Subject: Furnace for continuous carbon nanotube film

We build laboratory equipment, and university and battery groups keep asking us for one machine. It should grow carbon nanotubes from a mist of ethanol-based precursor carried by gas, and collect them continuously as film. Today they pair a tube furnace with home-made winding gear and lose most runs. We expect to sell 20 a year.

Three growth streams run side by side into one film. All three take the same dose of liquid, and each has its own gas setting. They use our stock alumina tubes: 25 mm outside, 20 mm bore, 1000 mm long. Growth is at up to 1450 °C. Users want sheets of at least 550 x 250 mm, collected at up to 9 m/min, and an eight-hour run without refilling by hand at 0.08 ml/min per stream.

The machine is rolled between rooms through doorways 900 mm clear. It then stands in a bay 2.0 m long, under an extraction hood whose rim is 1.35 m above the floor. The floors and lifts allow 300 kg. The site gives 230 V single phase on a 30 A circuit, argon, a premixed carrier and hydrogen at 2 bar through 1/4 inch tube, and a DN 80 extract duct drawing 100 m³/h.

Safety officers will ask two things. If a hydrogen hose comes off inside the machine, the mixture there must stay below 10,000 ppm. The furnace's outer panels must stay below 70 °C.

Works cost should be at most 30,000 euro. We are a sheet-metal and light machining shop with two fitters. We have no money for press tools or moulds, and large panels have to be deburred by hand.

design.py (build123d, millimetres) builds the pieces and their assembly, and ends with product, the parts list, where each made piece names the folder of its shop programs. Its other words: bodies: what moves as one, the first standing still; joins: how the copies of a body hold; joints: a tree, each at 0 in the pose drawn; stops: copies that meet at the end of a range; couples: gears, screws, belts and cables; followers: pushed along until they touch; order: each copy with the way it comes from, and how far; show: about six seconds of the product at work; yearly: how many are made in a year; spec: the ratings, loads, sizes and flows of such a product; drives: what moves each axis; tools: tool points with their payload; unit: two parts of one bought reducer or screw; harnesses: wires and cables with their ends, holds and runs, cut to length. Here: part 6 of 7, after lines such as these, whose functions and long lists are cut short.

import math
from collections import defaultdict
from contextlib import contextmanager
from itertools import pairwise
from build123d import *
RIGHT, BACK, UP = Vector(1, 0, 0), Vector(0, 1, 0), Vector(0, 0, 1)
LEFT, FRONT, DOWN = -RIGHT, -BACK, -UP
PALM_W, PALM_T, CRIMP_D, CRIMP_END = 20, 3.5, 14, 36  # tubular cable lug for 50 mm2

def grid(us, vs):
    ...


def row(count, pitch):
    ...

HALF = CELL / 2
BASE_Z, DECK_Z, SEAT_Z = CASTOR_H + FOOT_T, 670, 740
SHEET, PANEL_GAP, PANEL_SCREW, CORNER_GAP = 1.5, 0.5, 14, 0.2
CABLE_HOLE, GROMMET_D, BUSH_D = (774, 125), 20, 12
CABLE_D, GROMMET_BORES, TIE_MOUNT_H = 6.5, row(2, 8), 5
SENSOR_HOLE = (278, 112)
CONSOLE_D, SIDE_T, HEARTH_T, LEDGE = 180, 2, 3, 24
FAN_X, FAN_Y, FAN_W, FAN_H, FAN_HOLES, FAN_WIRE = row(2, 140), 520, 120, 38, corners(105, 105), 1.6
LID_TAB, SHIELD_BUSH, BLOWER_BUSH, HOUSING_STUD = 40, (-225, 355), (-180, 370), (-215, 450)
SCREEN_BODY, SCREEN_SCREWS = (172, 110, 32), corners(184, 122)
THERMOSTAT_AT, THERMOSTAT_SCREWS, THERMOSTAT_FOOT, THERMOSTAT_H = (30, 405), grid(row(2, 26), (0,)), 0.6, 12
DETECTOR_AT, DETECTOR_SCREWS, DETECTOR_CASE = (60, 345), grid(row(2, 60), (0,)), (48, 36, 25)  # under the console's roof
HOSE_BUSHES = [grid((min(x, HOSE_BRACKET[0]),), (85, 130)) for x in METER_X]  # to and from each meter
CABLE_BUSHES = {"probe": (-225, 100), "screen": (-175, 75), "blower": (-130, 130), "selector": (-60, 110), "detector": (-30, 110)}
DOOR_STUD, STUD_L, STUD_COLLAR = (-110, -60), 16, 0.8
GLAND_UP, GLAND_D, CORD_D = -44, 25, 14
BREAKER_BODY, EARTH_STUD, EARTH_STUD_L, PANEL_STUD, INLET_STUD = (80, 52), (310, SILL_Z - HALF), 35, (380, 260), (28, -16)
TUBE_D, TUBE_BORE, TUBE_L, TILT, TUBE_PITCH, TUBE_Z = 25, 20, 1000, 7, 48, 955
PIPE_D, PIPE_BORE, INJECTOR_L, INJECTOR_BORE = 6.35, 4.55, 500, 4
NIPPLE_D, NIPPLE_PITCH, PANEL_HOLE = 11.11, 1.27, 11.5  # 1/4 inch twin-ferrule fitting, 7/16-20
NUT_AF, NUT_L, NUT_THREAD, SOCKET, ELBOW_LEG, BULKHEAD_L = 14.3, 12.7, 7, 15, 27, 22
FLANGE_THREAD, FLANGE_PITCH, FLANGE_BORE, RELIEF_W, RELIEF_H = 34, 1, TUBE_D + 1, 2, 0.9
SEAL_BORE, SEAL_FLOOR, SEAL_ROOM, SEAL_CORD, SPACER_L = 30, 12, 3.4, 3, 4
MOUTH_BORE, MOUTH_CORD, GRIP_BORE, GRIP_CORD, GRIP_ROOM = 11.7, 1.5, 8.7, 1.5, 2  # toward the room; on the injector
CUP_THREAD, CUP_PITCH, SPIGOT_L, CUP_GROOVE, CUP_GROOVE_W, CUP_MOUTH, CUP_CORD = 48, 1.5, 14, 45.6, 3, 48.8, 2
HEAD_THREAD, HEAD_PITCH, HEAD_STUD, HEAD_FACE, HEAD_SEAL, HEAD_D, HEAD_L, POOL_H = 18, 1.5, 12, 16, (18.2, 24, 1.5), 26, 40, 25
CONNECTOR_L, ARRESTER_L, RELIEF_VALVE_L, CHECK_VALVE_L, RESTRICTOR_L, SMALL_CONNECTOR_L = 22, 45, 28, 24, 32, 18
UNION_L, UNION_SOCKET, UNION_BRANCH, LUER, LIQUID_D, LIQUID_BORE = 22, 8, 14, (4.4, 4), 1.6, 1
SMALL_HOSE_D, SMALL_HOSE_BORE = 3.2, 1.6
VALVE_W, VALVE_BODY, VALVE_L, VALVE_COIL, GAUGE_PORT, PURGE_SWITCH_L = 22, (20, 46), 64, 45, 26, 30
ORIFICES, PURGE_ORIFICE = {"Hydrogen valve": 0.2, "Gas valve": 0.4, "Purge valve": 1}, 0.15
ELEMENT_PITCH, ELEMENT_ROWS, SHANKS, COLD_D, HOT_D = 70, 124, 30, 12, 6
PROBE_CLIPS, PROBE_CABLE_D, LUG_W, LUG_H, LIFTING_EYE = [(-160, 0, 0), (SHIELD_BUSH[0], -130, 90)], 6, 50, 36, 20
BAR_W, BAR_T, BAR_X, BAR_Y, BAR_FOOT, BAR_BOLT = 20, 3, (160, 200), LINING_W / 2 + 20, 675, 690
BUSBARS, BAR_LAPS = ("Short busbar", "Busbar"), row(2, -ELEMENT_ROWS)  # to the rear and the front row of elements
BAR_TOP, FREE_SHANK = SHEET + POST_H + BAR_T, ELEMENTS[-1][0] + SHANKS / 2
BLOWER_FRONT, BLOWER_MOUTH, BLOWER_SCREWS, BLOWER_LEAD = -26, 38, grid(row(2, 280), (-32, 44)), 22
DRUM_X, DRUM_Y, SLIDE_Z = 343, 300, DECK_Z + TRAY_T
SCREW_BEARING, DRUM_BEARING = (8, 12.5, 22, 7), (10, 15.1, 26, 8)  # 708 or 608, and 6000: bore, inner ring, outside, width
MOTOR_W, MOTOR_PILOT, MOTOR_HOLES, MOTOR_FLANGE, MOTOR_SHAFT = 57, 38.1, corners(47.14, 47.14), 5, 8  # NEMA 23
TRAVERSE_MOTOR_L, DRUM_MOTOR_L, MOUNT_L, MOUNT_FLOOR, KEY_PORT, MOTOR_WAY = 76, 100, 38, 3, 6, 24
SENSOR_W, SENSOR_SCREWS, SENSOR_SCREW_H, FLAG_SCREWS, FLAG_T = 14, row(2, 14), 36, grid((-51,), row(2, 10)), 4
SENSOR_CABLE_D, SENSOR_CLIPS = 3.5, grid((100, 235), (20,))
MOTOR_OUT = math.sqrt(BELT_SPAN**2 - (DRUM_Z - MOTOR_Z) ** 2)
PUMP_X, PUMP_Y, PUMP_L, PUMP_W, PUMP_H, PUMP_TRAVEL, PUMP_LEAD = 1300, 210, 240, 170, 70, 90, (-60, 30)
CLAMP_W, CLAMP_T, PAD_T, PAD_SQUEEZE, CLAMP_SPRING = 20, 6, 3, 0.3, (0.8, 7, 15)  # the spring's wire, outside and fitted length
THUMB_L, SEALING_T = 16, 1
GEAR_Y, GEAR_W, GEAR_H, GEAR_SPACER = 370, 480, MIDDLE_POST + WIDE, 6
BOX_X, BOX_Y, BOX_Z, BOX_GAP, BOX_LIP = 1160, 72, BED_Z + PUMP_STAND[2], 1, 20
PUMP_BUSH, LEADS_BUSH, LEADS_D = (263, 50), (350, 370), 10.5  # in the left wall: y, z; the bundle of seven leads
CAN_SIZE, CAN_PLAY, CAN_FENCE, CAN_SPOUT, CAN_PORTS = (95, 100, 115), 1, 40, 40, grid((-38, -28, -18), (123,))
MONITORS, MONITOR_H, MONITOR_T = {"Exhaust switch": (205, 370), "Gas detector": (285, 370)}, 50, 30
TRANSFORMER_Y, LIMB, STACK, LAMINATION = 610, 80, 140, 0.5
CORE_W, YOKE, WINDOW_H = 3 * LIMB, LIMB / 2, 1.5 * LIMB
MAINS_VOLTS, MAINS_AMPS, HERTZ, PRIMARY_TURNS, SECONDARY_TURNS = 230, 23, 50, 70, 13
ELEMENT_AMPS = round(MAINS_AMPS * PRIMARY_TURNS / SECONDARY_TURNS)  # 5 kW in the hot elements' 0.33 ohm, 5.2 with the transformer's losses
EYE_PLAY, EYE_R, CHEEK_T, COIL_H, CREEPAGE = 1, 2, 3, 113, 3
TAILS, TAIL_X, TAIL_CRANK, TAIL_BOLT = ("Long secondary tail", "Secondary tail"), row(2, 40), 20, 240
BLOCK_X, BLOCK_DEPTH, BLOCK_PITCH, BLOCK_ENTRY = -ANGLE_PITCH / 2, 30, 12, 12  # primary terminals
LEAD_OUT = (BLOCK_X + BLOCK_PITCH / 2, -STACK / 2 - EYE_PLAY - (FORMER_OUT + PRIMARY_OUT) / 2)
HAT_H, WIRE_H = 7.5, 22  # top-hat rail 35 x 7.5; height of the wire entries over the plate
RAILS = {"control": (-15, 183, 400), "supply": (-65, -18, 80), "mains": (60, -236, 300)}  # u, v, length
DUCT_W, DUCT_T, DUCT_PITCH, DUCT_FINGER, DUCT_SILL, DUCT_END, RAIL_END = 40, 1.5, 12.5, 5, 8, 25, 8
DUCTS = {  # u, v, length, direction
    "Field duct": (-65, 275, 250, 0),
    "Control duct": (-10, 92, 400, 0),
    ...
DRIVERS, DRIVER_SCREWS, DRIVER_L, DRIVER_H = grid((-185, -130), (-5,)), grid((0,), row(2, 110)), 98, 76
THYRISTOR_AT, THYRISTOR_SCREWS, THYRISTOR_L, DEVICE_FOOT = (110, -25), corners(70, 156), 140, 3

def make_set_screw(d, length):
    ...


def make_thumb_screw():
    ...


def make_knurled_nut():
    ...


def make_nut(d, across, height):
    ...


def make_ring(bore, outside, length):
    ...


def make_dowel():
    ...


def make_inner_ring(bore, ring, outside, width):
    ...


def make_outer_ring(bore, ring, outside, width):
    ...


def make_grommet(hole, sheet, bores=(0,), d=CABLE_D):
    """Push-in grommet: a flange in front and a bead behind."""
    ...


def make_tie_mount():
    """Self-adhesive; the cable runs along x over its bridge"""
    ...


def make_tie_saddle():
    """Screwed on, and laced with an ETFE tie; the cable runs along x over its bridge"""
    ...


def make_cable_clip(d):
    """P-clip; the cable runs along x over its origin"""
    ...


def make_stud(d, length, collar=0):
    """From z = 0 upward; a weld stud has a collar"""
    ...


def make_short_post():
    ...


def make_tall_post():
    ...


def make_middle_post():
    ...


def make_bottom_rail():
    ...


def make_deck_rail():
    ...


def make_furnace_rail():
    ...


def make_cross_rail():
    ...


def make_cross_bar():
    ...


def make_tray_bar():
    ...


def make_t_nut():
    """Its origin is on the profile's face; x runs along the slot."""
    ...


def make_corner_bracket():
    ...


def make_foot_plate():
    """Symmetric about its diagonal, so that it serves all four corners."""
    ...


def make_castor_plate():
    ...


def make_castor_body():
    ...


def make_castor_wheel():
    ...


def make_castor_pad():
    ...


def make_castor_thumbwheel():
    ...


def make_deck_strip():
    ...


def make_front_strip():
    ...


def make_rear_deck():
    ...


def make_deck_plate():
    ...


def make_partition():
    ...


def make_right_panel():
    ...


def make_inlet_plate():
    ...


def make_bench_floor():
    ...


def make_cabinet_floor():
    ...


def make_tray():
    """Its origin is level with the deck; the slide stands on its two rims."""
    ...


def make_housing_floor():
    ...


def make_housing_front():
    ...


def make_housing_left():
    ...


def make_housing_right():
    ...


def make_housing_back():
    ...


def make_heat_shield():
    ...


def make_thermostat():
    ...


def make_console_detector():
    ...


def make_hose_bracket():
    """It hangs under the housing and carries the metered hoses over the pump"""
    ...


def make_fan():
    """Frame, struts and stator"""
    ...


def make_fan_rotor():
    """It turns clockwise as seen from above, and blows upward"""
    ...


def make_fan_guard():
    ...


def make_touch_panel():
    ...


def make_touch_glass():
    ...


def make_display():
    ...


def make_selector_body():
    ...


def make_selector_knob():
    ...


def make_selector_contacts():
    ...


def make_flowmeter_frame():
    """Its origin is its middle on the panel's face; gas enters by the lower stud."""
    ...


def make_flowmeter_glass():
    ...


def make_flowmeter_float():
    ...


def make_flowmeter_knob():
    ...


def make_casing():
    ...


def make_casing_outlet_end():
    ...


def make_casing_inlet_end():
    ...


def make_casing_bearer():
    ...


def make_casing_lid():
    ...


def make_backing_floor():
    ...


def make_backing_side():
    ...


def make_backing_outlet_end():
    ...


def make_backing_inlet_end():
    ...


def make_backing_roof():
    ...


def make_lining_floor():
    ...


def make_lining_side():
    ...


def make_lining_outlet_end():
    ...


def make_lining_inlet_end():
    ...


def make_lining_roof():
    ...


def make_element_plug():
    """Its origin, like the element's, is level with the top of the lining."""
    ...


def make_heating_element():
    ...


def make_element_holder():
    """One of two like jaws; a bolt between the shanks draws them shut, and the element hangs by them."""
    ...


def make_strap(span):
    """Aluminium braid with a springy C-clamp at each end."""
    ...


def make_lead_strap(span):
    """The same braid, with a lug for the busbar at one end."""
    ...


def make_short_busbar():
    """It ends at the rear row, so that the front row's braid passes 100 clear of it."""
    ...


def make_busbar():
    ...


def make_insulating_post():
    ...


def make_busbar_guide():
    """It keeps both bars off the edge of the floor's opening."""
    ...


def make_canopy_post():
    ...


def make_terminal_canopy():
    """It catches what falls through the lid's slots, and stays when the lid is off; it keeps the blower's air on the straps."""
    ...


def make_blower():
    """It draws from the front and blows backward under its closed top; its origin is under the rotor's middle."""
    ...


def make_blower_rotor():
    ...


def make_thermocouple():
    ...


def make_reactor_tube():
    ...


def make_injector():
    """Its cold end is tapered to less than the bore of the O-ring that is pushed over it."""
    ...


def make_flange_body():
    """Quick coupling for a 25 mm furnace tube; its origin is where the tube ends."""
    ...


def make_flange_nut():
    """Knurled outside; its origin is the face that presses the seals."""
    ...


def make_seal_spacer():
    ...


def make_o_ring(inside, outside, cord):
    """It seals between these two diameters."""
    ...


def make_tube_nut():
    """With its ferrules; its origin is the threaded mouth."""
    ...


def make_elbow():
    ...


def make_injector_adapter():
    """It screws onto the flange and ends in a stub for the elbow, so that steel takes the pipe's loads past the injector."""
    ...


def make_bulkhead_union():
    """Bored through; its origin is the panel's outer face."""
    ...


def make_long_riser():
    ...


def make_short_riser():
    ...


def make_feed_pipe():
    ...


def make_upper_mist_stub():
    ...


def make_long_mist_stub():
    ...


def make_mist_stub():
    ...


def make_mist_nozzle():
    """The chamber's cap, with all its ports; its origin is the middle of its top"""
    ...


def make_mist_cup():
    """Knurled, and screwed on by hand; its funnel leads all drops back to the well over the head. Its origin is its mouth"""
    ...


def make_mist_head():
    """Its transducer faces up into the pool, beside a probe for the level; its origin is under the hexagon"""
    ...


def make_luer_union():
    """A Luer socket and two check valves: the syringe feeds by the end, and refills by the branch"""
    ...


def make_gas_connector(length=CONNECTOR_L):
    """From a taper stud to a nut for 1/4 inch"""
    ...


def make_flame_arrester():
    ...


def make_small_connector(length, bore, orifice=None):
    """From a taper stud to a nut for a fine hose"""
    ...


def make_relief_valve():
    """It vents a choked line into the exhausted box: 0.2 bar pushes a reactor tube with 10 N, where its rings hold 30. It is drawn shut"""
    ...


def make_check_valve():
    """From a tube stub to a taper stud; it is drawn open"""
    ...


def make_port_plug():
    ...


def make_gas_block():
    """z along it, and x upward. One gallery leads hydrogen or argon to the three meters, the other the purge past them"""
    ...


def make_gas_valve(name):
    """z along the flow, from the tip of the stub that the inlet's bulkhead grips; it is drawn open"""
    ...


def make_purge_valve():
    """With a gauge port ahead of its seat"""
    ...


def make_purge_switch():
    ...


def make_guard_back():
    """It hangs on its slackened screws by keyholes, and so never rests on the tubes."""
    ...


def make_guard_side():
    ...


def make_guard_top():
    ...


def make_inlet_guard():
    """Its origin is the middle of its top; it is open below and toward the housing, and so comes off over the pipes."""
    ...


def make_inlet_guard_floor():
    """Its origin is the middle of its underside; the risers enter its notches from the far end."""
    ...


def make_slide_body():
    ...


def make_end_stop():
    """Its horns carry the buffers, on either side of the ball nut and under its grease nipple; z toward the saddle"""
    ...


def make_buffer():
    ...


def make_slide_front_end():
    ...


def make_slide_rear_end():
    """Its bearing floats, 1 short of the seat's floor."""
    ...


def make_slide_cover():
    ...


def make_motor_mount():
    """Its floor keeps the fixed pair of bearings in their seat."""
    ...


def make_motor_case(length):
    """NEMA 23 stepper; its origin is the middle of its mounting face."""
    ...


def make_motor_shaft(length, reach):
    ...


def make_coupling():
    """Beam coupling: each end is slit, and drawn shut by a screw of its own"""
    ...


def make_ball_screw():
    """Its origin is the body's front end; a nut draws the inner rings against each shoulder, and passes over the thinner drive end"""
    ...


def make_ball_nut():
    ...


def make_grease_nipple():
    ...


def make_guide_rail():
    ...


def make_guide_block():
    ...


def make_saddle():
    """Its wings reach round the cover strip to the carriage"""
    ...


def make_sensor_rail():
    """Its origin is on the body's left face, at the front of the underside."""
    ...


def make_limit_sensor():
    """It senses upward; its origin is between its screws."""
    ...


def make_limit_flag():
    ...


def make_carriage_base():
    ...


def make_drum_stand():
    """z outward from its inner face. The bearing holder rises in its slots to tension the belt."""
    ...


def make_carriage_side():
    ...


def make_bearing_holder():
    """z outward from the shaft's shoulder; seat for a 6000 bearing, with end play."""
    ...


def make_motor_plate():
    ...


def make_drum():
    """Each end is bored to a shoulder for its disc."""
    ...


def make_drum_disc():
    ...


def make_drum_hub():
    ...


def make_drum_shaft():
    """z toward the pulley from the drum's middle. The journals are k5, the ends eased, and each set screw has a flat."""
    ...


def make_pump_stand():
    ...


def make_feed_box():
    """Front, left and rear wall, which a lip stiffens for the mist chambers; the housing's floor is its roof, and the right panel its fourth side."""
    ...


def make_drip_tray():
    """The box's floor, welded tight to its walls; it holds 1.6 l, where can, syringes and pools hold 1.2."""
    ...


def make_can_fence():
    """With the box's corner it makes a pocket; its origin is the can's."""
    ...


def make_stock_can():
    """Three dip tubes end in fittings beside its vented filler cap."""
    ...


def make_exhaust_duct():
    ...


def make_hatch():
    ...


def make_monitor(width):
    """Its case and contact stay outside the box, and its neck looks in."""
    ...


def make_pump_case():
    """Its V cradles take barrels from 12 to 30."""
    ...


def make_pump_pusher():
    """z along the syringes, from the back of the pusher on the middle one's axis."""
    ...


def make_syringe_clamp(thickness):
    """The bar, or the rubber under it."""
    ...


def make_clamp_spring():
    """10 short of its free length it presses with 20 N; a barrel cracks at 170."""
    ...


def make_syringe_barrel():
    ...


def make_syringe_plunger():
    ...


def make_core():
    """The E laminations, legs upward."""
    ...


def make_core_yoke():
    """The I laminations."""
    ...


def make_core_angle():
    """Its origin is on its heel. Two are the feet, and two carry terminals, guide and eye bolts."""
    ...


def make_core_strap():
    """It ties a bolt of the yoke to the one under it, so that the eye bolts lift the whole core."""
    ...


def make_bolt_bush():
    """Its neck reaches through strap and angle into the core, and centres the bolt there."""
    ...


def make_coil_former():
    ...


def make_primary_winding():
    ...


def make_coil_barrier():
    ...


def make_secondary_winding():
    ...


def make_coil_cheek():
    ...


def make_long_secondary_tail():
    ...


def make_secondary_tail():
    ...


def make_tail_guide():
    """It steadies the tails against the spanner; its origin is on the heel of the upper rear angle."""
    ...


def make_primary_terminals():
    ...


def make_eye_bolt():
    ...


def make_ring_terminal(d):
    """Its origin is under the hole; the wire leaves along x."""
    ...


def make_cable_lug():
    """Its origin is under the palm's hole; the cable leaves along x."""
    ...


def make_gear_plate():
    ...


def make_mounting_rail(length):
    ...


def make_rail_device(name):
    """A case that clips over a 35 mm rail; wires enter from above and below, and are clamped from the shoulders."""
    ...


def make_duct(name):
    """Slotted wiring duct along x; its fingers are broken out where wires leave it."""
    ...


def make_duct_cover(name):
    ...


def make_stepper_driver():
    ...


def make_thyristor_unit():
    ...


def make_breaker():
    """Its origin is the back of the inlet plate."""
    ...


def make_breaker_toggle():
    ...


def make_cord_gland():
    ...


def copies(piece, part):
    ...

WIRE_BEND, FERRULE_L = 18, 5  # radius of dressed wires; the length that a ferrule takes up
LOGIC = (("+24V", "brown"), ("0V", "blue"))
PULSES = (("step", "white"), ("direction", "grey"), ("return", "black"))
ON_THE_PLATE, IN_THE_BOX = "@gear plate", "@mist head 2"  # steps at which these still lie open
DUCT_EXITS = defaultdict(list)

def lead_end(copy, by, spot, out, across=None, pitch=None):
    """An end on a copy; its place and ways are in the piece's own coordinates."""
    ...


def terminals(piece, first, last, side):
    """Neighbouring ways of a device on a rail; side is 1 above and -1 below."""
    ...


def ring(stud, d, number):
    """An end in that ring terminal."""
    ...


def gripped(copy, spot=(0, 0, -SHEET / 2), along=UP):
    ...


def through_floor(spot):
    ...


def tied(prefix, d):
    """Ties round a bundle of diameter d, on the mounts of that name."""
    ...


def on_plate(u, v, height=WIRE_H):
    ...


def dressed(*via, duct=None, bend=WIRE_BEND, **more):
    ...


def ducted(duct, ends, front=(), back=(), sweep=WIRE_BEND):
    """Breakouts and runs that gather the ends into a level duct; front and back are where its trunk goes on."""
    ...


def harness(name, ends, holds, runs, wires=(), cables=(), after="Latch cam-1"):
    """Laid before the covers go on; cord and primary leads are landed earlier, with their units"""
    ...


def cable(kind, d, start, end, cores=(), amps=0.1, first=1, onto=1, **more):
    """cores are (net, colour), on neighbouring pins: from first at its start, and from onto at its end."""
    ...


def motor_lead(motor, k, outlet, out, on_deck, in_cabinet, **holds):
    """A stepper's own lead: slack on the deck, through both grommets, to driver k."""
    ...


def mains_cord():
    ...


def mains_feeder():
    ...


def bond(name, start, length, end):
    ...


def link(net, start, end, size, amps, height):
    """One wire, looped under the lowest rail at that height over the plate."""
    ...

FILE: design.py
def mains_loom():
    """The strip's ways are bridged: 1 and 2 for the line, 3 to 7 for the neutral, 8 and 9 for the fans, 11 and 12 for the switched line."""
    foot = -THYRISTOR_L / 2
    ends = {
        "fuses": terminals("Fuse holder", 1, 2, 1), "supply": terminals("Power supply", 1, 3, -1), "contactor": terminals("Contactor", 3, 4, 1),
        "line": terminals("Terminal strip", 1, 5, 1), "controls": terminals("Terminal strip", 6, 12, 1), "earth": terminals("Earth terminals", 1, 6, 1),
        "thyristor": lead_end("Thyristor unit-1", "ferrule", (-16, foot, WIRE_H), FRONT, RIGHT, 14),
        "firing": lead_end("Thyristor unit-1", "ferrule", (19, foot, WIRE_H), FRONT, RIGHT, 5.08),
    }
    riser, level = DUCTS["Riser duct"][0], DUCTS["Mains duct"][1]
    holds, runs = ducted("Mains duct", ends, (on_plate(-130, level), "bond 1"), ("corner",))
    DUCT_EXITS["Riser duct"] += [on_plate(riser + u, level + v) for u, v in grid(row(2, DUCT_W), (0, 5))]
    ends |= {
        "transformer": lead_end("Primary terminals-1", "ferrule", (0, BLOCK_DEPTH / 2, BLOCK_ENTRY), BACK, LEFT, BLOCK_PITCH),
        "housing": ring("Welded earth stud-2", 5, 2),
        "door": ring("Welded earth stud-5", 5, 6),
        "selector": lead_end("Selector contacts-1", "ferrule", (0, -20, -35), FRONT, RIGHT, 8),
        **{f"fan {k}": lead_end(f"Fan-{k}", "lead", (-30, FAN_W / 2, 12), BACK) for k in (1, 2)},
        "blower": lead_end("Blower-1", "ferrule", (BLOWER_BUSH[0], BLOWER_FRONT, BLOWER_LEAD), FRONT, RIGHT, 5.08),
    }
    holds |= {"corner": {"at": on_plate(riser - WIRE_BEND - 5, level), "along": BACK}, "top": {"at": on_plate(riser, 305, 75), "along": RIGHT},
              "floor": through_floor(CABLE_BUSHES["selector"]), **tied("hearth", 8), **tied("hearth 1", 10), **tied("selector", 6),
              "blower floor": through_floor(CABLE_BUSHES["blower"]), "shield": gripped("Small grommet-8"), **tied("blower", 6),
              **tied("rear 1", 9), **tied("rear 2", 7), **tied("bond", 4)}
    over_core = ends["transformer"]["at"] + BACK * (STACK / 2)
    runs += [
        dressed("corner", on_plate(riser, level), on_plate(riser, 305), "top", duct="Riser duct"),
        dressed("corner", on_plate(riser + 60, level), on_plate(riser + 60, level, 100), over_core + LEFT * (CORE_W / 2), over_core, "transformer", cover="sleeve"),
        ["hearth 1", 90, "housing"],
        ["top", 68, "hearth 1", 141, "hearth 2", 141, "hearth 3", 226, "floor", 145, "selector 2", 121, "selector 1", 210, "selector"],
        ["top", 85, "rear 1", 64, "fan 1"], ["rear 1", 141, "rear 2", 65, "fan 2"], ["bond 1", 170, "bond 2", 330, [1000, 80, 200], "door"],
        ["hearth 3", 160, "blower floor", 135, "blower 2", 121, "blower 1", 165, "shield", 39, "blower"],
    ]
    wires = [
        ["L", "line.2", "fuses.2", "6 mm2 brown", MAINS_AMPS], ["L", "line.1", "fuses.1", "6 mm2 brown", 1],
        ["L heat", "contactor.1", "thyristor.1", "6 mm2 brown", MAINS_AMPS], ["L fired", "thyristor.2", "transformer.1", "6 mm2 brown", MAINS_AMPS],
        ["N heat", "contactor.2", "transformer.2", "6 mm2 blue", MAINS_AMPS],
        ["L on", "controls.7", "supply.1", "1 mm2 red", 1], ["N", "line.4", "supply.2", "1 mm2 blue", 1],
        ["L on", "controls.7", "firing.1", "1 mm2 red", 0.1], ["N", "line.5", "firing.2", "1 mm2 blue", 0.1],
        *(["PE", f"earth.{k}", end, f"{size} mm2 green-yellow flex", 0]
          for k, (end, size) in enumerate((("supply.3", 1), ("door.1", 2.5), ("housing.1", 4), ("transformer.3", 6)), 1)),
        *(["PE", f"earth.{way}", f"{motor}.3", "0.5 mm2 green-yellow silicone", 0] for way, motor in ((5, "fan 1"), (5, "fan 2"), (6, "blower"))),
    ]
    cables = [
        cable("3x0.5 PTFE cable", 4.3, "controls", "selector", (("L fans", "grey"), ("L control", "brown"), ("L on", "black")), 1, first=4),
        *(cable("2x0.5 PTFE cable", 4.2, "controls", f"fan {k}", (("N", "blue"), ("L fans", "brown")), first=2) for k in (1, 2)),
        cable("2x0.5 PTFE cable", 4.2, "controls", "blower") | {"cores": [["N", "1", "1", "blue", 0.2], ["L fans", "4", "2", "brown", 0.2]]},
    ]
    return harness("Mains loom", ends, holds, runs, wires, cables)


def thermostat_lead():
    """The thermostat bridges the selector's pole for the fans."""
    ends = {"selector": lead_end("Selector contacts-1", "ferrule", (0, 20, -35), BACK, RIGHT, 8),
            "thermostat": lead_end("Thermostat-1", "spade 4.8", (0, 0, THERMOSTAT_H), UP, RIGHT, 10)}
    return harness("Thermostat lead", ends, {}, [["selector", 125, "thermostat"]],
                   cables=[cable("2x0.5 silicone cable", 5, "selector", "thermostat", (("L fans", "grey"), ("L control", "brown")), 0.2)])


def primary_leads():
    """They are wound in with the coil, and run up through its cheek and round the front angle."""
    ends = {"winding": lead_end("Primary winding-1", "lead", (*LEAD_OUT, COIL_H - CREEPAGE), UP, LEFT, BLOCK_PITCH),
            "block": lead_end("Primary terminals-1", "ferrule", (BLOCK_PITCH / 2, -BLOCK_DEPTH / 2, BLOCK_ENTRY), FRONT, LEFT, BLOCK_PITCH)}
    under, before = ends["winding"]["at"] + UP * 25, ends["block"]["at"] + FRONT * 25
    wires = [[net, f"block.{pin}", f"winding.{pin}", f"6 mm2 {colour} silicone", MAINS_AMPS] for pin, (net, colour) in enumerate((("L fired", "brown"), ("N heat", "blue")), 1)]
    return harness("Primary leads", ends, {}, [dressed("winding", under, Vector(under.X, before.Y, under.Z), before, "block")], wires)


def control_loom():
    ends = {
        **{f"driver {k}": lead_end(f"Stepper driver-{k}", "ferrule", (0, DRIVER_L / 2, WIRE_H), BACK, RIGHT, 5.08) for k in (1, 2)},
        "pulses": terminals("Controller", 11, 16, -1), "logic": terminals("Controller", 19, 24, -1), "supply": terminals("Power supply", 2, 5, 1),
        "module": terminals("Temperature module", 4, 9, -1), "limiter": terminals("Temperature limiter", 6, 8, -1), "outputs": terminals("Output module", 14, 19, -1),
        "relay": terminals("Safety relay", 3, 6, -1),
        "thyristor": lead_end("Thyristor unit-1", "ferrule", (0, THYRISTOR_L / 2, WIRE_H), BACK, RIGHT, 5.08),
    }
    coil = terminals("Contactor", 1, 2, 1)
    ends["coil"] = coil | {"at": coil["at"] + RIGHT * 11, "pitch": 6}  # coil and auxiliary contact; they cross over the mains wires
    wires = [
        *([net, f"{a}.{first + k}", f"{b}.{1 + k}", f"1 mm2 {colour}", amps] for k, (net, colour) in enumerate(LOGIC)
          for a, first, b, amps in (("supply", 1, "driver 2", 4), ("driver 2", 1, "driver 1", 2), ("supply", 3, "logic", 4),
                                    ("logic", 1, "module", 3), ("module", 1, "limiter", 2.9), ("limiter", 1, "outputs", 2.7))),
        ["Under limit", "limiter.3", "relay.1", "1 mm2 orange", 0.1], ["0V", "outputs.2", "relay.2", "1 mm2 blue", 0.1],
    ]
    cables = [
        *(cable("3x0.14 screened cable", 4, "pulses", f"driver {k + 1}", [(f"{axis} {net}", colour) for net, colour in PULSES], 0.02, first=3 * k + 1, onto=3)
          for k, axis in enumerate(("Traverse", "Drum"))),
        *(cable("2x0.14 screened cable", 4, *units, (("Bus A", "white"), ("Bus B", "black")), 0.02, first=3, onto=3) for units in pairwise(("logic", "module", "outputs"))),
        cable("2x0.14 screened cable", 4, "module", "thyristor", (("Demand +", "white"), ("Demand -", "black")), 0.02, first=5),
        cable("2x0.5 cable", 4.8, "outputs", "coil", (("Heat on", "brown"), ("0V", "blue")), 0.3, first=5),
        cable("2x0.14 screened cable", 4, "coil", "thyristor", (("Enable +", "white"), ("Enable", "black")), 0.02, first=3, onto=3),
        cable("2x0.14 screened cable", 4, "logic", "relay", (("Reset", "white"), ("Tripped", "black")), 0.02, first=5, onto=3),
    ]
    return harness("Control loom", ends, *ducted("Control duct", ends, sweep=25), wires, cables, ON_THE_PLATE)


def field_cables():
    ends = {
        "front limit": terminals("Controller", 9, 11, 1), "rear limit": terminals("Controller", 12, 14, 1),
        "pump port": terminals("Output module", 1, 4, 1), "screen port": terminals("Controller", 21, 24, 1),
        "control input": terminals("Temperature module", 5, 6, 1), "limit input": terminals("Temperature limiter", 2, 3, 1),
    }
    holds, runs = ducted("Field duct", ends, ("mouth",), sweep=35)
    ends |= {
        **{f"sensor {k}": lead_end(f"Limit sensor-{k}", "lead", (0, -6, SENSOR_W / 2), FRONT) for k in (1, 2)},
        "pump": lead_end("Pump case-1", "ferrule", (PUMP_LEAD[0], PUMP_W / 2, PUMP_LEAD[1]), BACK, RIGHT, 5.08),
        "screen": lead_end("Touch panel-1", "ferrule", (-47, -SCREEN_BODY[1] / 2, -20), FRONT, RIGHT, 5.08),
        "probe": lead_end("Thermocouple-1", "screw", (-16, 0, 22), LEFT, BACK, 3),
    }
    holds |= {
        "mouth": {"at": on_plate(-200, DUCTS["Field duct"][1]), "along": BACK}, "sensors": {"at": (*SENSOR_HOLE, DECK_Z + 6), "along": DOWN},
        **{f"rail {k}": gripped(f"Cable clip-{k}", (0, 0, SENSOR_CABLE_D / 2 + 1), RIGHT) for k in (1, 2)},
        **{f"roof {k}": gripped(f"Steel clip-{k}", (0, 0, PROBE_CABLE_D / 2 + 1), RIGHT) for k in (1, 2)},
        "wall": gripped("Small grommet-1"), "box": gripped("Small grommet-2"), "deck": gripped("Small grommet-3"), "shield": gripped("Small grommet-7"),
        "probe floor": through_floor(CABLE_BUSHES["probe"]), "screen floor": through_floor(CABLE_BUSHES["screen"]),
        **tied("bench", 6), **tied("pump", 6), **tied("screen", 6), **tied("probe", 6),
    }
    runs += [
        ["sensor 2", 112, "rail 2", 140, "rail 1", 97, "sensors"],
        ["sensor 1", 25, "sensors", 6 + SHEET / 2, "deck", 148, "bench 1", 136, "bench 2", 136, "bench 3", 136, "bench 4", 136, "wall", 140, "mouth"],
        ["pump", 105, "box", 390, "pump 1", 141, "pump 2", 145, "mouth"],
        ["screen", 220, "screen 1", 121, "screen 2", 170, "screen floor", 160, "mouth"],
        ["probe", 150, "roof 1", 170, "roof 2", 95, "shield", 148, "probe 1", 121, "probe 2", 150, "probe floor", 110, "mouth"],
    ]
    cables = [
        *(cable("3x0.14 cable", SENSOR_CABLE_D, f"sensor {k}", end, (*LOGIC, (end.capitalize(), "black")), 0.02)
          for k, end in enumerate(("front limit", "rear limit"), 1)),
        cable("4x0.5 screened cable", 6, "screen", "screen port", (*LOGIC, ("Screen A", "white"), ("Screen B", "black")), 0.4),
        cable("4x0.5 screened cable", 6, "pump", "pump port", (("Pump on", "brown"), ("0V", "blue"), ("Bus A", "white"), ("Bus B", "black")), 0.4),
        *(cable("2x0.25 PTFE thermocouple cable", 3.4, "probe", end, ((f"{end} +", "grey"), (f"{end} -", "white")), 0.001, first)
          for end, first in (("control input", 1), ("limit input", 3))),
    ]
    return harness("Field cables", ends, holds, runs, cables=cables)


def safety_loop():
    """Three contacts in series, and the console's detector, hold the safety relay in.
    It feeds the common for pump, valves and mist heads, and by the door switch that for the heater."""
    ends = {
        "outputs": terminals("Output module", 24, 28, 1), "relay": terminals("Safety relay", 3, 7, 1),
        **{name: lead_end(f"{piece}-1", "screw", (0, -MONITOR_H / 2, MONITOR_T / 3), FRONT, RIGHT, 5.08) for name, piece in zip(("exhaust", "detector"), MONITORS)},
        "console": lead_end("Console detector-1", "lead", (0, -DETECTOR_CASE[1] / 2, 7), FRONT),
        "housing": lead_end("Overheat thermostat-1", "spade 4.8", (0, 0, THERMOSTAT_H), UP, RIGHT, 10),
        "door": lead_end("Door switch-1", "screw", (-24.5, 0, -18), LEFT, BACK, 6),
    }
    holds = {"plate": {"at": on_plate(145, 275, 70), "along": RIGHT}, "floor": through_floor(CABLE_BUSHES["detector"]),
             **tied("lintel", 5), **tied("loop", 9), **tied("detector", 5)}
    runs = [["door", 100, "lintel", 170, [BOX_X - 12, BOX_Y - 6, 620], "loop 1", 156, "loop 2", 81, "loop 3"], {"via": ["loop 3", 280, "plate"], "cover": "spiral"},
            ["plate", 72, "outputs"], ["plate", 75, "relay"], ["exhaust", 75, "loop 2"], ["housing", 175, "loop 3"], ["detector", 75, "loop 3"],
            ["console", 140, "detector 1", 121, "detector 2", 145, "floor", 165, "loop 1"]]
    chain = (("+24V", "outputs.2", "detector.1", 0.2), ("No gas", "detector.3", "exhaust.1", 0.1), ("Exhaust on", "exhaust.2", "housing.1", 0.1),
             ("Housing cool", "housing.2", "relay.1", 0.1), ("Safe", "relay.2", "outputs.1", 2.3), ("+24V", "outputs.2", "relay.3", 2.4))
    wires = [*([*link, "0.5 mm2 orange PTFE", amps] for *link, amps in chain), ["0V", "outputs.3", "detector.2", "0.5 mm2 blue PTFE", 0.2]]
    cables = [cable("2x0.5 cable", 4.8, "outputs", "door", (("Safe", "brown"), ("Door shut", "blue")), 0.3, first=4),
              cable("3x0.5 PTFE cable", 4.3, "relay", "console", (*LOGIC, ("Console clear", "black")), first=3)]
    return harness("Safety loop", ends, holds, runs, wires, cables)


def feed_leads():
    """The valves' own leads and the mist heads' plugged ones, each to a relay of its own; the pools' levels and the purge's pressure go to inputs."""
    ends = {
        **{f"valve {k}": lead_end(f"{piece}-1", "lead", (VALVE_COIL, 0, sum(VALVE_BODY) / 2), RIGHT) for k, piece in enumerate(ORIFICES, 1)},
        **{f"head {k}": lead_end(f"Mist head-{k}", "M8 3", (0, 0, HEAD_L), UP) | {"exit": RIGHT, "keyed": "numbered sleeves"} for k in (1, 2, 3)},
        "pressure": lead_end("Purge switch-1", "lead", (0, 0, PURGE_SWITCH_L), UP),
        "outputs": terminals("Output module", 7, 23, 1),
    }
    cables = [
        *(cable("2x0.14 PTFE cable", 3.2, "outputs", f"valve {k}", ((piece, "red"), ("0V", "black")), 0.2, first=2 * k - 1) for k, piece in enumerate(ORIFICES, 1)),
        *(cable("3x0.14 PTFE cable", 3.3, "outputs", f"head {k}", ((f"Head {k}", "red"), ("0V", "black"), (f"Level {k}", "white")), 0.4, first=3 * k + 4) for k in (1, 2, 3)),
        cable("2x0.14 PTFE cable", 3.2, "outputs", "pressure", (("+24V", "red"), ("Purge ready", "white")), 0.02, first=16),
    ]
    holds = {"box": gripped("Large grommet-1"), **tied("heads", LEADS_D), **tied("valves", 8), **tied("cups", 7)}
    runs = [{"via": ["outputs", 295, "box"], "cover": "ties"}, ["box", 90, "heads 1", 181, "heads 2"],
            ["heads 2", 110, "valves 1", 121, "valves 2", 81, "valves 3", 135, "valve 1"],
            ["valves 3", 90, "valve 2"], ["valves 2", 100, "valve 3"], ["valves 1", 270, "pressure"],
            ["heads 2", 155, "cups 1", 131, "cups 2", 100, "cups 3", 135, "head 3"], ["cups 2", 120, "head 1"], ["cups 3", 70, "head 2"]]
    return harness("Feed leads", ends, holds, runs, cables=cables, after=IN_THE_BOX)


def element_lead(k):
    ends = {name: lead_end(lug, "ring M8", (CRIMP_END, 0, CRIMP_D / 2), RIGHT) | {"on": host, "drawn": lug}
            for name, host, lug in (("transformer", f"{TAILS[k]}-1", f"Cable lug-{k + 1}"), ("bar", f"{BUSBARS[k]}-1", f"Cable lug-{k + 3}"))}
    return harness(f"Element lead {k + 1}", ends, {}, [["transformer", 320, "bar"]], [[f"Heater {k + 1}", "transformer.1", "bar.1", "50 mm2 black silicone", ELEMENT_AMPS]])


def hose(name, kind, d, start, end, *way, **holds):
    return harness(name, {"from": start, "to": end}, holds, [["from", *way, "to"]], cables=[cable(kind, d, "from", "to")], after=IN_THE_BOX)


def port(copy, z):
    return lead_end(copy, "fitting", (0, 0, z), UP)


def hoses():
    """Each tube has its own syringe, which lasts 10 hours at 0.08 ml/min; in 4.5 minutes the pump draws all three full again from the can,
    behind the shut door. At its top speed hose and check valve take 0.15 bar, 9 N a plunger."""
    gas, liquid = ("white PTFE hose 1/4 inch", PIPE_D), (f"white PTFE hose {LIQUID_D}x{LIQUID_BORE}", LIQUID_D)
    small = (f"white PTFE hose {SMALL_HOSE_D}x{SMALL_HOSE_BORE}", SMALL_HOSE_D)
    lines = ((270, 105, 280, 240, 200, 305, 390), (200, 105, 205, 225, 160, 220, 320), (135, 115, 180, 225, 120, 155, 250))
    for k, (rise, turn, across, fall, purge, feed, refill) in enumerate(lines, 1):
        (up, down), chamber, union = HOSE_BUSHES[k - 1], len(lines) + 1 - k, f"Luer union-{k}"
        yield hose(f"Gas hose {k}", *gas, port(f"Gas connector-{k}", CONNECTOR_L), port(f"Hose nut-{2 * k - 1}", NUT_L), rise, "floor", turn, floor=through_floor(up))
        yield hose(f"Metered gas hose {k}", *gas, port(f"Hose nut-{2 * k}", NUT_L), port(f"Flame arrester-{chamber}", ARRESTER_L), 245, "floor", across, "eye", fall,
                   floor=through_floor(down), eye=gripped(f"Small grommet-{k + 3}"))
        yield hose(f"Purge hose {k}", *small, port(f"Purge connector-{k}", SMALL_CONNECTOR_L), port(f"Purge restrictor-{chamber}", RESTRICTOR_L), purge)
        yield hose(f"Liquid hose {k}", *liquid, port(union, UNION_L), port(f"Liquid connector-{chamber}", SMALL_CONNECTOR_L), feed)
        branch = lead_end(union, "fitting", (0, UNION_BRANCH, UNION_L / 2), BACK)
        spout = lead_end("Stock can-1", "fitting", (CAN_SPOUT, *CAN_PORTS[-k]), RIGHT)
        yield hose(f"Refill hose {k}", *small, branch, spout, refill, [1440 - 12 * k, 335 - 5 * k, 500 - 8 * k])


# Mains, 230 V 23 A: cord, 30 A breaker, feeder, terminal strip; fuse, contactor, thyristor unit, transformer, all in 6 mm2.
# The fuse, 40 A gR, bears 32 A in its closed holder. The contactor's auxiliary contact enables the thyristor, which always starts softly.
# Elements, 41 V 124 A: two 50 mm2 leads, busbars and braids to the eight elements in series; the thyristor limits the current.
# Controls, 230 V 1 A: 4 A fuse and one pole of the selector, then the thyristor's firing circuit and the 24 V 10 A supply.
# Fans and blower, 230 V 0.4 A: the selector's other pole, and beside it the thermostat, by which they run on until the housing is under 55 C.
# 24 V, by the control loom: controller, temperature module, limiter, output module and both drivers.
# The steppers, by their white leads: 3 A a phase for the drum; the traverse's driver is set to 1.5 A, at which the screw stalls at 1300 N.
# The controller's protected outputs feed screen and limit sensors by the field cables.
# Safety relay, 24 V 2.3 A: the box's gas detector, the exhaust switch and the overheat thermostat lie in one input, the console's detector
# in the other, and the limiter, which has its own half of the thermocouple, in its supply.
# If one opens or the power fails, pump, mist heads and contactor lose their supply,
# the hydrogen and carrier valves shut, and the purge valve opens. The relay tells the controller, which clears its outputs and sounds the
# screen's buzzer, and stays out until it is reset from the screen. Hydrogen and pump are withheld without purge pressure and a purge of 5 minutes.
# A mist head runs while its pool is up to the probe; a pool that stays above it stops the pump.
# The door cuts only the heat; the output module reads it, and the programme then ramps on from the measured temperature.
# Earth: the cord ends on the frame's stud, which bonds the right panel, the inlet plate and the earth terminals.
# These bond gear plate, supply, transformer, fans, blower, floor, door and housing, to which the casing is bolted. The feed box lies bare on its stand.
# Lid, covers and the cabinet's other panels are bare under their screws' heads, and the T-nuts' ribs cut through the anodising.
HARNESSES = [
    motor_lead("Traverse motor", 0, (MOTOR_W / 2, 14, 18 - TRAVERSE_MOTOR_L), RIGHT,
               [117, "rail", 348, [600, 25, DECK_Z + 5], [735, 100, DECK_Z + 28]], [260, [1020, 120, 400]],
               rail={"by": "tape", "on": "Deck rail-1", "at": [DRUM_X + MOTOR_OUT, 6, DECK_Z + CABLE_D / 2], "along": RIGHT}),  # clear of the pulley
    motor_lead("Drum motor", 1, (22, -12, -DRUM_MOTOR_L), DOWN,  # its loop rolls in the tray as the carriage runs
               [510, [505, 400, DECK_Z], [570, 480, DECK_Z - HALF], "tray 1", 100, "tray 2", 240, [645, 185, DECK_Z + 8], [700, 140, DECK_Z + 30]],
               [325, [1040, 160, 420]], **tied("tray", CABLE_D)),
    mains_cord(),
    mains_feeder(),
    bond("Panel", ring("Earth stud-1", 6, 3), 138, ring("Welded earth stud-3", 5, 3)),
    bond("Inlet plate", ring("Welded earth stud-3", 5, 4), 125, ring("Welded earth stud-4", 5, 5)),
    bond("Floor", terminals("Earth terminals", 6, 6, -1), 82, ring("Welded earth stud-1", 5, 1)),
    link("L fused", terminals("Fuse holder", 2, 2, -1), terminals("Contactor", 3, 3, -1), "6 mm2 brown", MAINS_AMPS, WIRE_H),
    link("N", terminals("Contactor", 4, 4, -1), terminals("Terminal strip", 5, 5, -1), "6 mm2 blue", MAINS_AMPS, WIRE_H),
    link("L control", terminals("Fuse holder", 1, 1, -1), terminals("Terminal strip", 10, 10, -1), "1 mm2 red", 1, WIRE_H - 17),
    mains_loom(),
    thermostat_lead(),
    primary_leads(),
    control_loom(),
    field_cables(),
    safety_loop(),
    feed_leads(),
    element_lead(0),
    element_lead(1),
    *hoses(),
]

if __name__ == "__main__":
    assembly = Compound(children=[
        *copies("Bottom rail", make_bottom_rail()),  # Bottom rail
        *copies("Short post", make_short_post()),  # Short post
        *copies("Tall post", make_tall_post()),  # Tall post
        *copies("Middle post", make_middle_post()),  # Middle post
        *copies("Deck rail", make_deck_rail()),  # Deck rail
        *copies("Furnace rail", make_furnace_rail()),  # Furnace rail
        *copies("Cross rail", make_cross_rail()),  # Cross rail
        *copies("Cross bar", make_cross_bar()),  # Cross bar
        *copies("Tray bar", make_tray_bar()),  # Tray bar

        *copies("Corner bracket", make_corner_bracket()),  # Corner bracket
        *copies("T-nut", make_t_nut()),  # T-nut
        *copies("Bench floor", make_bench_floor()),  # Bench floor
        *copies("Cabinet floor", make_cabinet_floor()),  # Cabinet floor
        *copies("Foot plate", make_foot_plate()),  # Foot plate
        *copies("Castor plate", make_castor_plate()),  # Castor plate
        *copies("Castor body", make_castor_body()),  # Castor body
        *copies("Castor wheel", make_castor_wheel()),  # Castor wheel
        *copies("Castor thumbwheel", make_castor_thumbwheel()),  # Castor thumbwheel
        *copies("Castor pad", make_castor_pad()),  # Castor pad
        *copies("Core", make_core()),  # Core
        *copies("Core yoke", make_core_yoke()),  # Core yoke
        *copies("Core angle", make_core_angle()),  # Core angle
        *copies("Core strap", make_core_strap()),  # Core strap
        *copies("Bolt bush", make_bolt_bush()),  # Bolt bush
        *copies("Coil former", make_coil_former()),  # Coil former
        *copies("Primary winding", make_primary_winding()),  # Primary winding
        *copies("Coil barrier", make_coil_barrier()),  # Coil barrier
        *copies("Secondary winding", make_secondary_winding()),  # Secondary winding
        *copies("Coil cheek", make_coil_cheek()),  # Coil cheek
        *copies("Long secondary tail", make_long_secondary_tail()),  # Long secondary tail
        *copies("Secondary tail", make_secondary_tail()),  # Secondary tail
        *copies("Tail guide", make_tail_guide()),  # Tail guide
        *copies("Primary terminals", make_primary_terminals()),  # Primary terminals
        *copies("Eye bolt", make_eye_bolt()),  # Eye bolt
        *copies("Ring terminal M5", make_ring_terminal(5)),  # Ring terminal M5
        *copies("Ring terminal M6", make_ring_terminal(6)),  # Ring terminal M6
        *copies("Cable lug", make_cable_lug()),  # Cable lug
        *copies("Plate spacer", make_ring(6.4, 16, GEAR_SPACER)),  # Plate spacer
        *copies("Gear plate", make_gear_plate()),  # Gear plate
        *copies("Mounting rail 400", make_mounting_rail(RAILS["control"][2])),  # Mounting rail 400
        *copies("Mounting rail 300", make_mounting_rail(RAILS["mains"][2])),  # Mounting rail 300
        *copies("Mounting rail 80", make_mounting_rail(RAILS["supply"][2])),  # Mounting rail 80
        *copies("Controller", make_rail_device("Controller")),  # Controller
        *copies("Temperature module", make_rail_device("Temperature module")),  # Temperature module
        *copies("Temperature limiter", make_rail_device("Temperature limiter")),  # Temperature limiter
        *copies("Output module", make_rail_device("Output module")),  # Output module
        *copies("Safety relay", make_rail_device("Safety relay")),  # Safety relay
        *copies("Power supply", make_rail_device("Power supply")),  # Power supply
        *copies("Terminal strip", make_rail_device("Terminal strip")),  # Terminal strip
        *copies("Contactor", make_rail_device("Contactor")),  # Contactor
        *copies("Fuse holder", make_rail_device("Fuse holder")),  # Fuse holder
        *copies("Earth terminals", make_rail_device("Earth terminals")),  # Earth terminals
        *copies("Field duct", make_duct("Field duct")),  # Field duct
        *copies("Field duct cover", make_duct_cover("Field duct")),  # Field duct cover
        *copies("Control duct", make_duct("Control duct")),  # Control duct
        *copies("Control duct cover", make_duct_cover("Control duct")),  # Control duct cover
        *copies("Mains duct", make_duct("Mains duct")),  # Mains duct
        *copies("Mains duct cover", make_duct_cover("Mains duct")),  # Mains duct cover
        *copies("Coil duct", make_duct("Coil duct")),  # Coil duct
        *copies("Coil duct cover", make_duct_cover("Coil duct")),  # Coil duct cover
        *copies("Riser duct", make_duct("Riser duct")),  # Riser duct
        *copies("Riser duct cover", make_duct_cover("Riser duct")),  # Riser duct cover
        *copies("Stepper driver", make_stepper_driver()),  # Stepper driver
        *copies("Thyristor unit", make_thyristor_unit()),  # Thyristor unit
        *copies("Pump stand", make_pump_stand()),  # Pump stand
        *copies("Feed box", make_feed_box()),  # Feed box
        *copies("Exhaust duct", make_exhaust_duct()),  # Exhaust duct
        *copies("Hatch", make_hatch()),  # Hatch
        *copies("Exhaust switch", make_monitor(50)),  # Exhaust switch
        *copies("Gas detector", make_monitor(36)),  # Gas detector
        *copies("Drip tray", make_drip_tray()),  # Drip tray
        *copies("Can fence", make_can_fence()),  # Can fence
        *copies("Stock can", make_stock_can()),  # Stock can
        *copies("Sealing washer", make_ring(4.3, 12, SEALING_T)),  # Sealing washer
        *copies("Luer union", make_luer_union()),  # Luer union
        *copies("Pump case", make_pump_case()),  # Pump case
        *copies("Pump pusher", make_pump_pusher()),  # Pump pusher
        *copies("Syringe barrel", make_syringe_barrel()),  # Syringe barrel
        *copies("Syringe plunger", make_syringe_plunger()),  # Syringe plunger
        *copies("Syringe clamp", make_syringe_clamp(CLAMP_T)),  # Syringe clamp
        *copies("Clamp pad", make_syringe_clamp(PAD_T)),  # Clamp pad
        *copies("Clamp spring", make_clamp_spring()),  # Clamp spring
        *copies("Knurled nut", make_knurled_nut()),  # Knurled nut
        *copies("Thumb screw", make_thumb_screw()),  # Thumb screw
        *copies("Set screw", make_set_screw(4, 5)),  # Set screw
        *copies("Partition", make_partition()),  # Partition
        *copies("Grommet", make_grommet(GROMMET_D, SHEET, GROMMET_BORES)),  # Grommet
        *copies("Small grommet", make_grommet(BUSH_D, SHEET)),  # Small grommet
        *copies("Large grommet", make_grommet(GROMMET_D, SHEET, d=LEADS_D)),  # Large grommet
        *copies("Floor grommet", make_grommet(BUSH_D, HEARTH_T)),  # Floor grommet
        *copies("Tie mount", make_tie_mount()),  # Tie mount
        *copies("Tie saddle", make_tie_saddle()),  # Tie saddle
        *copies("Earth stud", make_set_screw(6, EARTH_STUD_L)),  # Earth stud
        *copies("Welded earth stud", make_stud(5, STUD_L, STUD_COLLAR)),  # Welded earth stud
        *copies("Front strip", make_front_strip()),  # Front strip
        *copies("Deck strip", make_deck_strip()),  # Deck strip
        *copies("Deck plate", make_deck_plate()),  # Deck plate
        *copies("Rear deck", make_rear_deck()),  # Rear deck
        *copies("Tray", make_tray()),  # Tray
        *copies("Housing floor", make_housing_floor()),  # Housing floor
        *copies("Housing left", make_housing_left()),  # Housing left
        *copies("Housing right", make_housing_right()),  # Housing right
        *copies("Housing back", make_housing_back()),  # Housing back
        *copies("Housing front", make_housing_front()),  # Housing front
        *copies("Fan", make_fan()),  # Fan
        *copies("Fan rotor", make_fan_rotor()),  # Fan rotor
        *copies("Fan guard", make_fan_guard()),  # Fan guard
        *copies("Hose bracket", make_hose_bracket()),  # Hose bracket
        *copies("Touch panel", make_touch_panel()),  # Touch panel
        *copies("Touch glass", make_touch_glass()),  # Touch glass
        *copies("Display", make_display()),  # Display
        *copies("Selector body", make_selector_body()),  # Selector body
        *copies("Selector knob", make_selector_knob()),  # Selector knob
        *copies("Selector contacts", make_selector_contacts()),  # Selector contacts
        *copies("Flowmeter frame", make_flowmeter_frame()),  # Flowmeter frame
        *copies("Flowmeter knob", make_flowmeter_knob()),  # Flowmeter knob
        *copies("Flowmeter glass", make_flowmeter_glass()),  # Flowmeter glass
        *copies("Flowmeter float", make_flowmeter_float()),  # Flowmeter float
        *copies("Flowmeter nut", make_nut(NIPPLE_D, 14, 5)),  # Flowmeter nut
        *copies("Hose nut", make_tube_nut()),  # Hose nut
        *copies("Heat shield", make_heat_shield()),  # Heat shield
        *copies("Thermostat", make_thermostat()),  # Thermostat
        *copies("Console detector", make_console_detector()),  # Console detector
        *copies("Overheat thermostat", make_thermostat()),  # Overheat thermostat
        *copies("Casing", make_casing()),  # Casing
        *copies("Casing outlet end", make_casing_outlet_end()),  # Casing outlet end
        *copies("Casing inlet end", make_casing_inlet_end()),  # Casing inlet end
        *copies("Casing bearer", make_casing_bearer()),  # Casing bearer
        *copies("Backing floor", make_backing_floor()),  # Backing floor
        *copies("Backing side", make_backing_side()),  # Backing side
        *copies("Backing outlet end", make_backing_outlet_end()),  # Backing outlet end
        *copies("Backing inlet end", make_backing_inlet_end()),  # Backing inlet end
        *copies("Lining floor", make_lining_floor()),  # Lining floor
        *copies("Lining outlet end", make_lining_outlet_end()),  # Lining outlet end
        *copies("Lining inlet end", make_lining_inlet_end()),  # Lining inlet end
        *copies("Lining side", make_lining_side()),  # Lining side
        *copies("Lining roof", make_lining_roof()),  # Lining roof
        *copies("Backing roof", make_backing_roof()),  # Backing roof
        *copies("Casing lid", make_casing_lid()),  # Casing lid
        *copies("Heating element", make_heating_element()),  # Heating element
        *copies("Element plug", make_element_plug()),  # Element plug
        *copies("Element holder", make_element_holder()),  # Element holder
        *copies("Element strap", make_strap(ELEMENT_PITCH - SHANKS)),  # Element strap
        *copies("Bridge strap", make_strap(ELEMENT_ROWS)),  # Bridge strap
        *copies("Thermocouple", make_thermocouple()),  # Thermocouple
        *copies("Blower", make_blower()),  # Blower
        *copies("Blower rotor", make_blower_rotor()),  # Blower rotor
        *copies("Steel clip", make_cable_clip(PROBE_CABLE_D)),  # Steel clip
        *copies("Clinch stud", make_stud(5, 10)),  # Clinch stud
        *copies("Insulating post", make_insulating_post()),  # Insulating post
        *copies("Short busbar", make_short_busbar()),  # Short busbar
        *copies("Busbar", make_busbar()),  # Busbar
        *copies("Busbar guide", make_busbar_guide()),  # Busbar guide
        *copies("Canopy post", make_canopy_post()),  # Canopy post
        *copies("Terminal canopy", make_terminal_canopy()),  # Terminal canopy
        *copies("Lead strap 40", make_lead_strap(BAR_X[0] - FREE_SHANK)),  # Lead strap 40
        *copies("Lead strap 80", make_lead_strap(BAR_X[1] - FREE_SHANK)),  # Lead strap 80
        *copies("Right panel", make_right_panel()),  # Right panel
        *copies("Bulkhead union", make_bulkhead_union()),  # Bulkhead union
        *copies("Bulkhead nut", make_nut(NIPPLE_D, 16, 4.5)),  # Bulkhead nut
        *copies("Tube nut", make_tube_nut()),  # Tube nut
        *copies("Hydrogen valve", make_gas_valve("Hydrogen valve")),  # Hydrogen valve
        *copies("Gas valve", make_gas_valve("Gas valve")),  # Gas valve
        *copies("Purge valve", make_purge_valve()),  # Purge valve
        *copies("Purge switch", make_purge_switch()),  # Purge switch
        *copies("Gas block", make_gas_block()),  # Gas block
        *copies("Check valve", make_check_valve()),  # Check valve
        *copies("Port plug", make_port_plug()),  # Port plug
        *copies("Purge connector", make_small_connector(SMALL_CONNECTOR_L, SMALL_HOSE_BORE)),  # Purge connector
        *copies("Inlet plate", make_inlet_plate()),  # Inlet plate
        *copies("Breaker", make_breaker()),  # Breaker
        *copies("Breaker toggle", make_breaker_toggle()),  # Breaker toggle
        *copies("Cord gland", make_cord_gland()),  # Cord gland
        *copies("Gland nut", make_nut(GLAND_D, 32, 6)),  # Gland nut
        *copies("Reactor tube", make_reactor_tube()),  # Reactor tube
        *copies("Flange nut", make_flange_nut()),  # Flange nut
        *copies("Seal spacer", make_seal_spacer()),  # Seal spacer
        *copies("O-ring", make_o_ring(TUBE_D, SEAL_BORE, SEAL_CORD)),  # O-ring
        *copies("Flange body", make_flange_body()),  # Flange body
        *copies("Injector", make_injector()),  # Injector
        *copies("Mouth O-ring", make_o_ring(NIPPLE_D - 2 * RELIEF_H, MOUTH_BORE, MOUTH_CORD)),  # Mouth O-ring
        *copies("Injector O-ring", make_o_ring(PIPE_D, GRIP_BORE, GRIP_CORD)),  # Injector O-ring
        *copies("Injector adapter", make_injector_adapter()),  # Injector adapter
        *copies("Elbow", make_elbow()),  # Elbow
        *copies("Long riser", make_long_riser()),  # Long riser
        *copies("Feed pipe", make_feed_pipe()),  # Feed pipe
        *copies("Long mist stub", make_long_mist_stub()),  # Long mist stub
        *copies("Mist stub", make_mist_stub()),  # Mist stub
        *copies("Upper mist stub", make_upper_mist_stub()),  # Upper mist stub
        *copies("Mist nozzle", make_mist_nozzle()),  # Mist nozzle
        *copies("Mist cup", make_mist_cup()),  # Mist cup
        *copies("Cup O-ring", make_o_ring(CUP_GROOVE, CUP_MOUTH, CUP_CORD)),  # Cup O-ring
        *copies("Gas connector", make_gas_connector()),  # Gas connector
        *copies("Flame arrester", make_flame_arrester()),  # Flame arrester
        *copies("Relief valve", make_relief_valve()),  # Relief valve
        *copies("Purge restrictor", make_small_connector(RESTRICTOR_L, SMALL_HOSE_BORE, PURGE_ORIFICE)),  # Purge restrictor
        *copies("Liquid connector", make_small_connector(SMALL_CONNECTOR_L, LIQUID_BORE)),  # Liquid connector
        *copies("Head seal", make_ring(*HEAD_SEAL)),  # Head seal
        *copies("Mist head", make_mist_head()),  # Mist head
        *copies("Short riser", make_short_riser()),  # Short riser
        *copies("Guard back", make_guard_back()),  # Guard back
        *copies("Guard side", make_guard_side()),  # Guard side
        *copies("Guard top", make_guard_top()),  # Guard top
        *copies("Inlet guard", make_inlet_guard()),  # Inlet guard
        *copies("Inlet guard floor", make_inlet_guard_floor()),  # Inlet guard floor
        *copies("Slide body", make_slide_body()),  # Slide body
        *copies("Guide rail", make_guide_rail()),  # Guide rail
        *copies("Guide block", make_guide_block()),  # Guide block
        *copies("Saddle", make_saddle()),  # Saddle
        *copies("Ball screw", make_ball_screw()),  # Ball screw
        *copies("Ball nut", make_ball_nut()),  # Ball nut
        *copies("Grease nipple", make_grease_nipple()),  # Grease nipple
        *copies("Dowel pin", make_dowel()),  # Dowel pin
        *copies("End stop", make_end_stop()),  # End stop
        *copies("Buffer", make_buffer()),  # Buffer
        *copies("Slide front end", make_slide_front_end()),  # Slide front end
        *copies("Thrust bearing inner ring", make_inner_ring(*SCREW_BEARING)),  # Thrust bearing inner ring
        *copies("Thrust bearing outer ring", make_outer_ring(*SCREW_BEARING)),  # Thrust bearing outer ring
        *copies("Screw bearing inner ring", make_inner_ring(*SCREW_BEARING)),  # Screw bearing inner ring
        *copies("Screw bearing outer ring", make_outer_ring(*SCREW_BEARING)),  # Screw bearing outer ring
        *copies("Slide rear end", make_slide_rear_end()),  # Slide rear end
        *copies("Screw lock nut", make_nut(8, 13, 4)),  # Screw lock nut
        *copies("Coupling", make_coupling()),  # Coupling
        *copies("Motor mount", make_motor_mount()),  # Motor mount
        *copies("Traverse motor shaft", make_motor_shaft(TRAVERSE_MOTOR_L, 21)),  # Traverse motor shaft
        *copies("Traverse motor", make_motor_case(TRAVERSE_MOTOR_L)),  # Traverse motor
        *copies("Sensor rail", make_sensor_rail()),  # Sensor rail
        *copies("Limit sensor", make_limit_sensor()),  # Limit sensor
        *copies("Cable clip", make_cable_clip(SENSOR_CABLE_D)),  # Cable clip
        *copies("Slide cover", make_slide_cover()),  # Slide cover
        *copies("Carriage base", make_carriage_base()),  # Carriage base
        *copies("Limit flag", make_limit_flag()),  # Limit flag
        *copies("Carriage side", make_carriage_side()),  # Carriage side
        *copies("Drum stand", make_drum_stand()),  # Drum stand
        *copies("Motor plate", make_motor_plate()),  # Motor plate
        *copies("Drum motor", make_motor_case(DRUM_MOTOR_L)),  # Drum motor
        *copies("Drum motor shaft", make_motor_shaft(DRUM_MOTOR_L, 33)),  # Drum motor shaft
        *copies("Drum", make_drum()),  # Drum
        *copies("Drum disc", make_drum_disc()),  # Drum disc
        *copies("Drum hub", make_drum_hub()),  # Drum hub
        *copies("Drum shaft", make_drum_shaft()),  # Drum shaft
        *copies("Drum bearing inner ring", make_inner_ring(*DRUM_BEARING)),  # Drum bearing inner ring
        *copies("Drum bearing outer ring", make_outer_ring(*DRUM_BEARING)),  # Drum bearing outer ring
        *copies("Bearing holder", make_bearing_holder()),  # Bearing holder
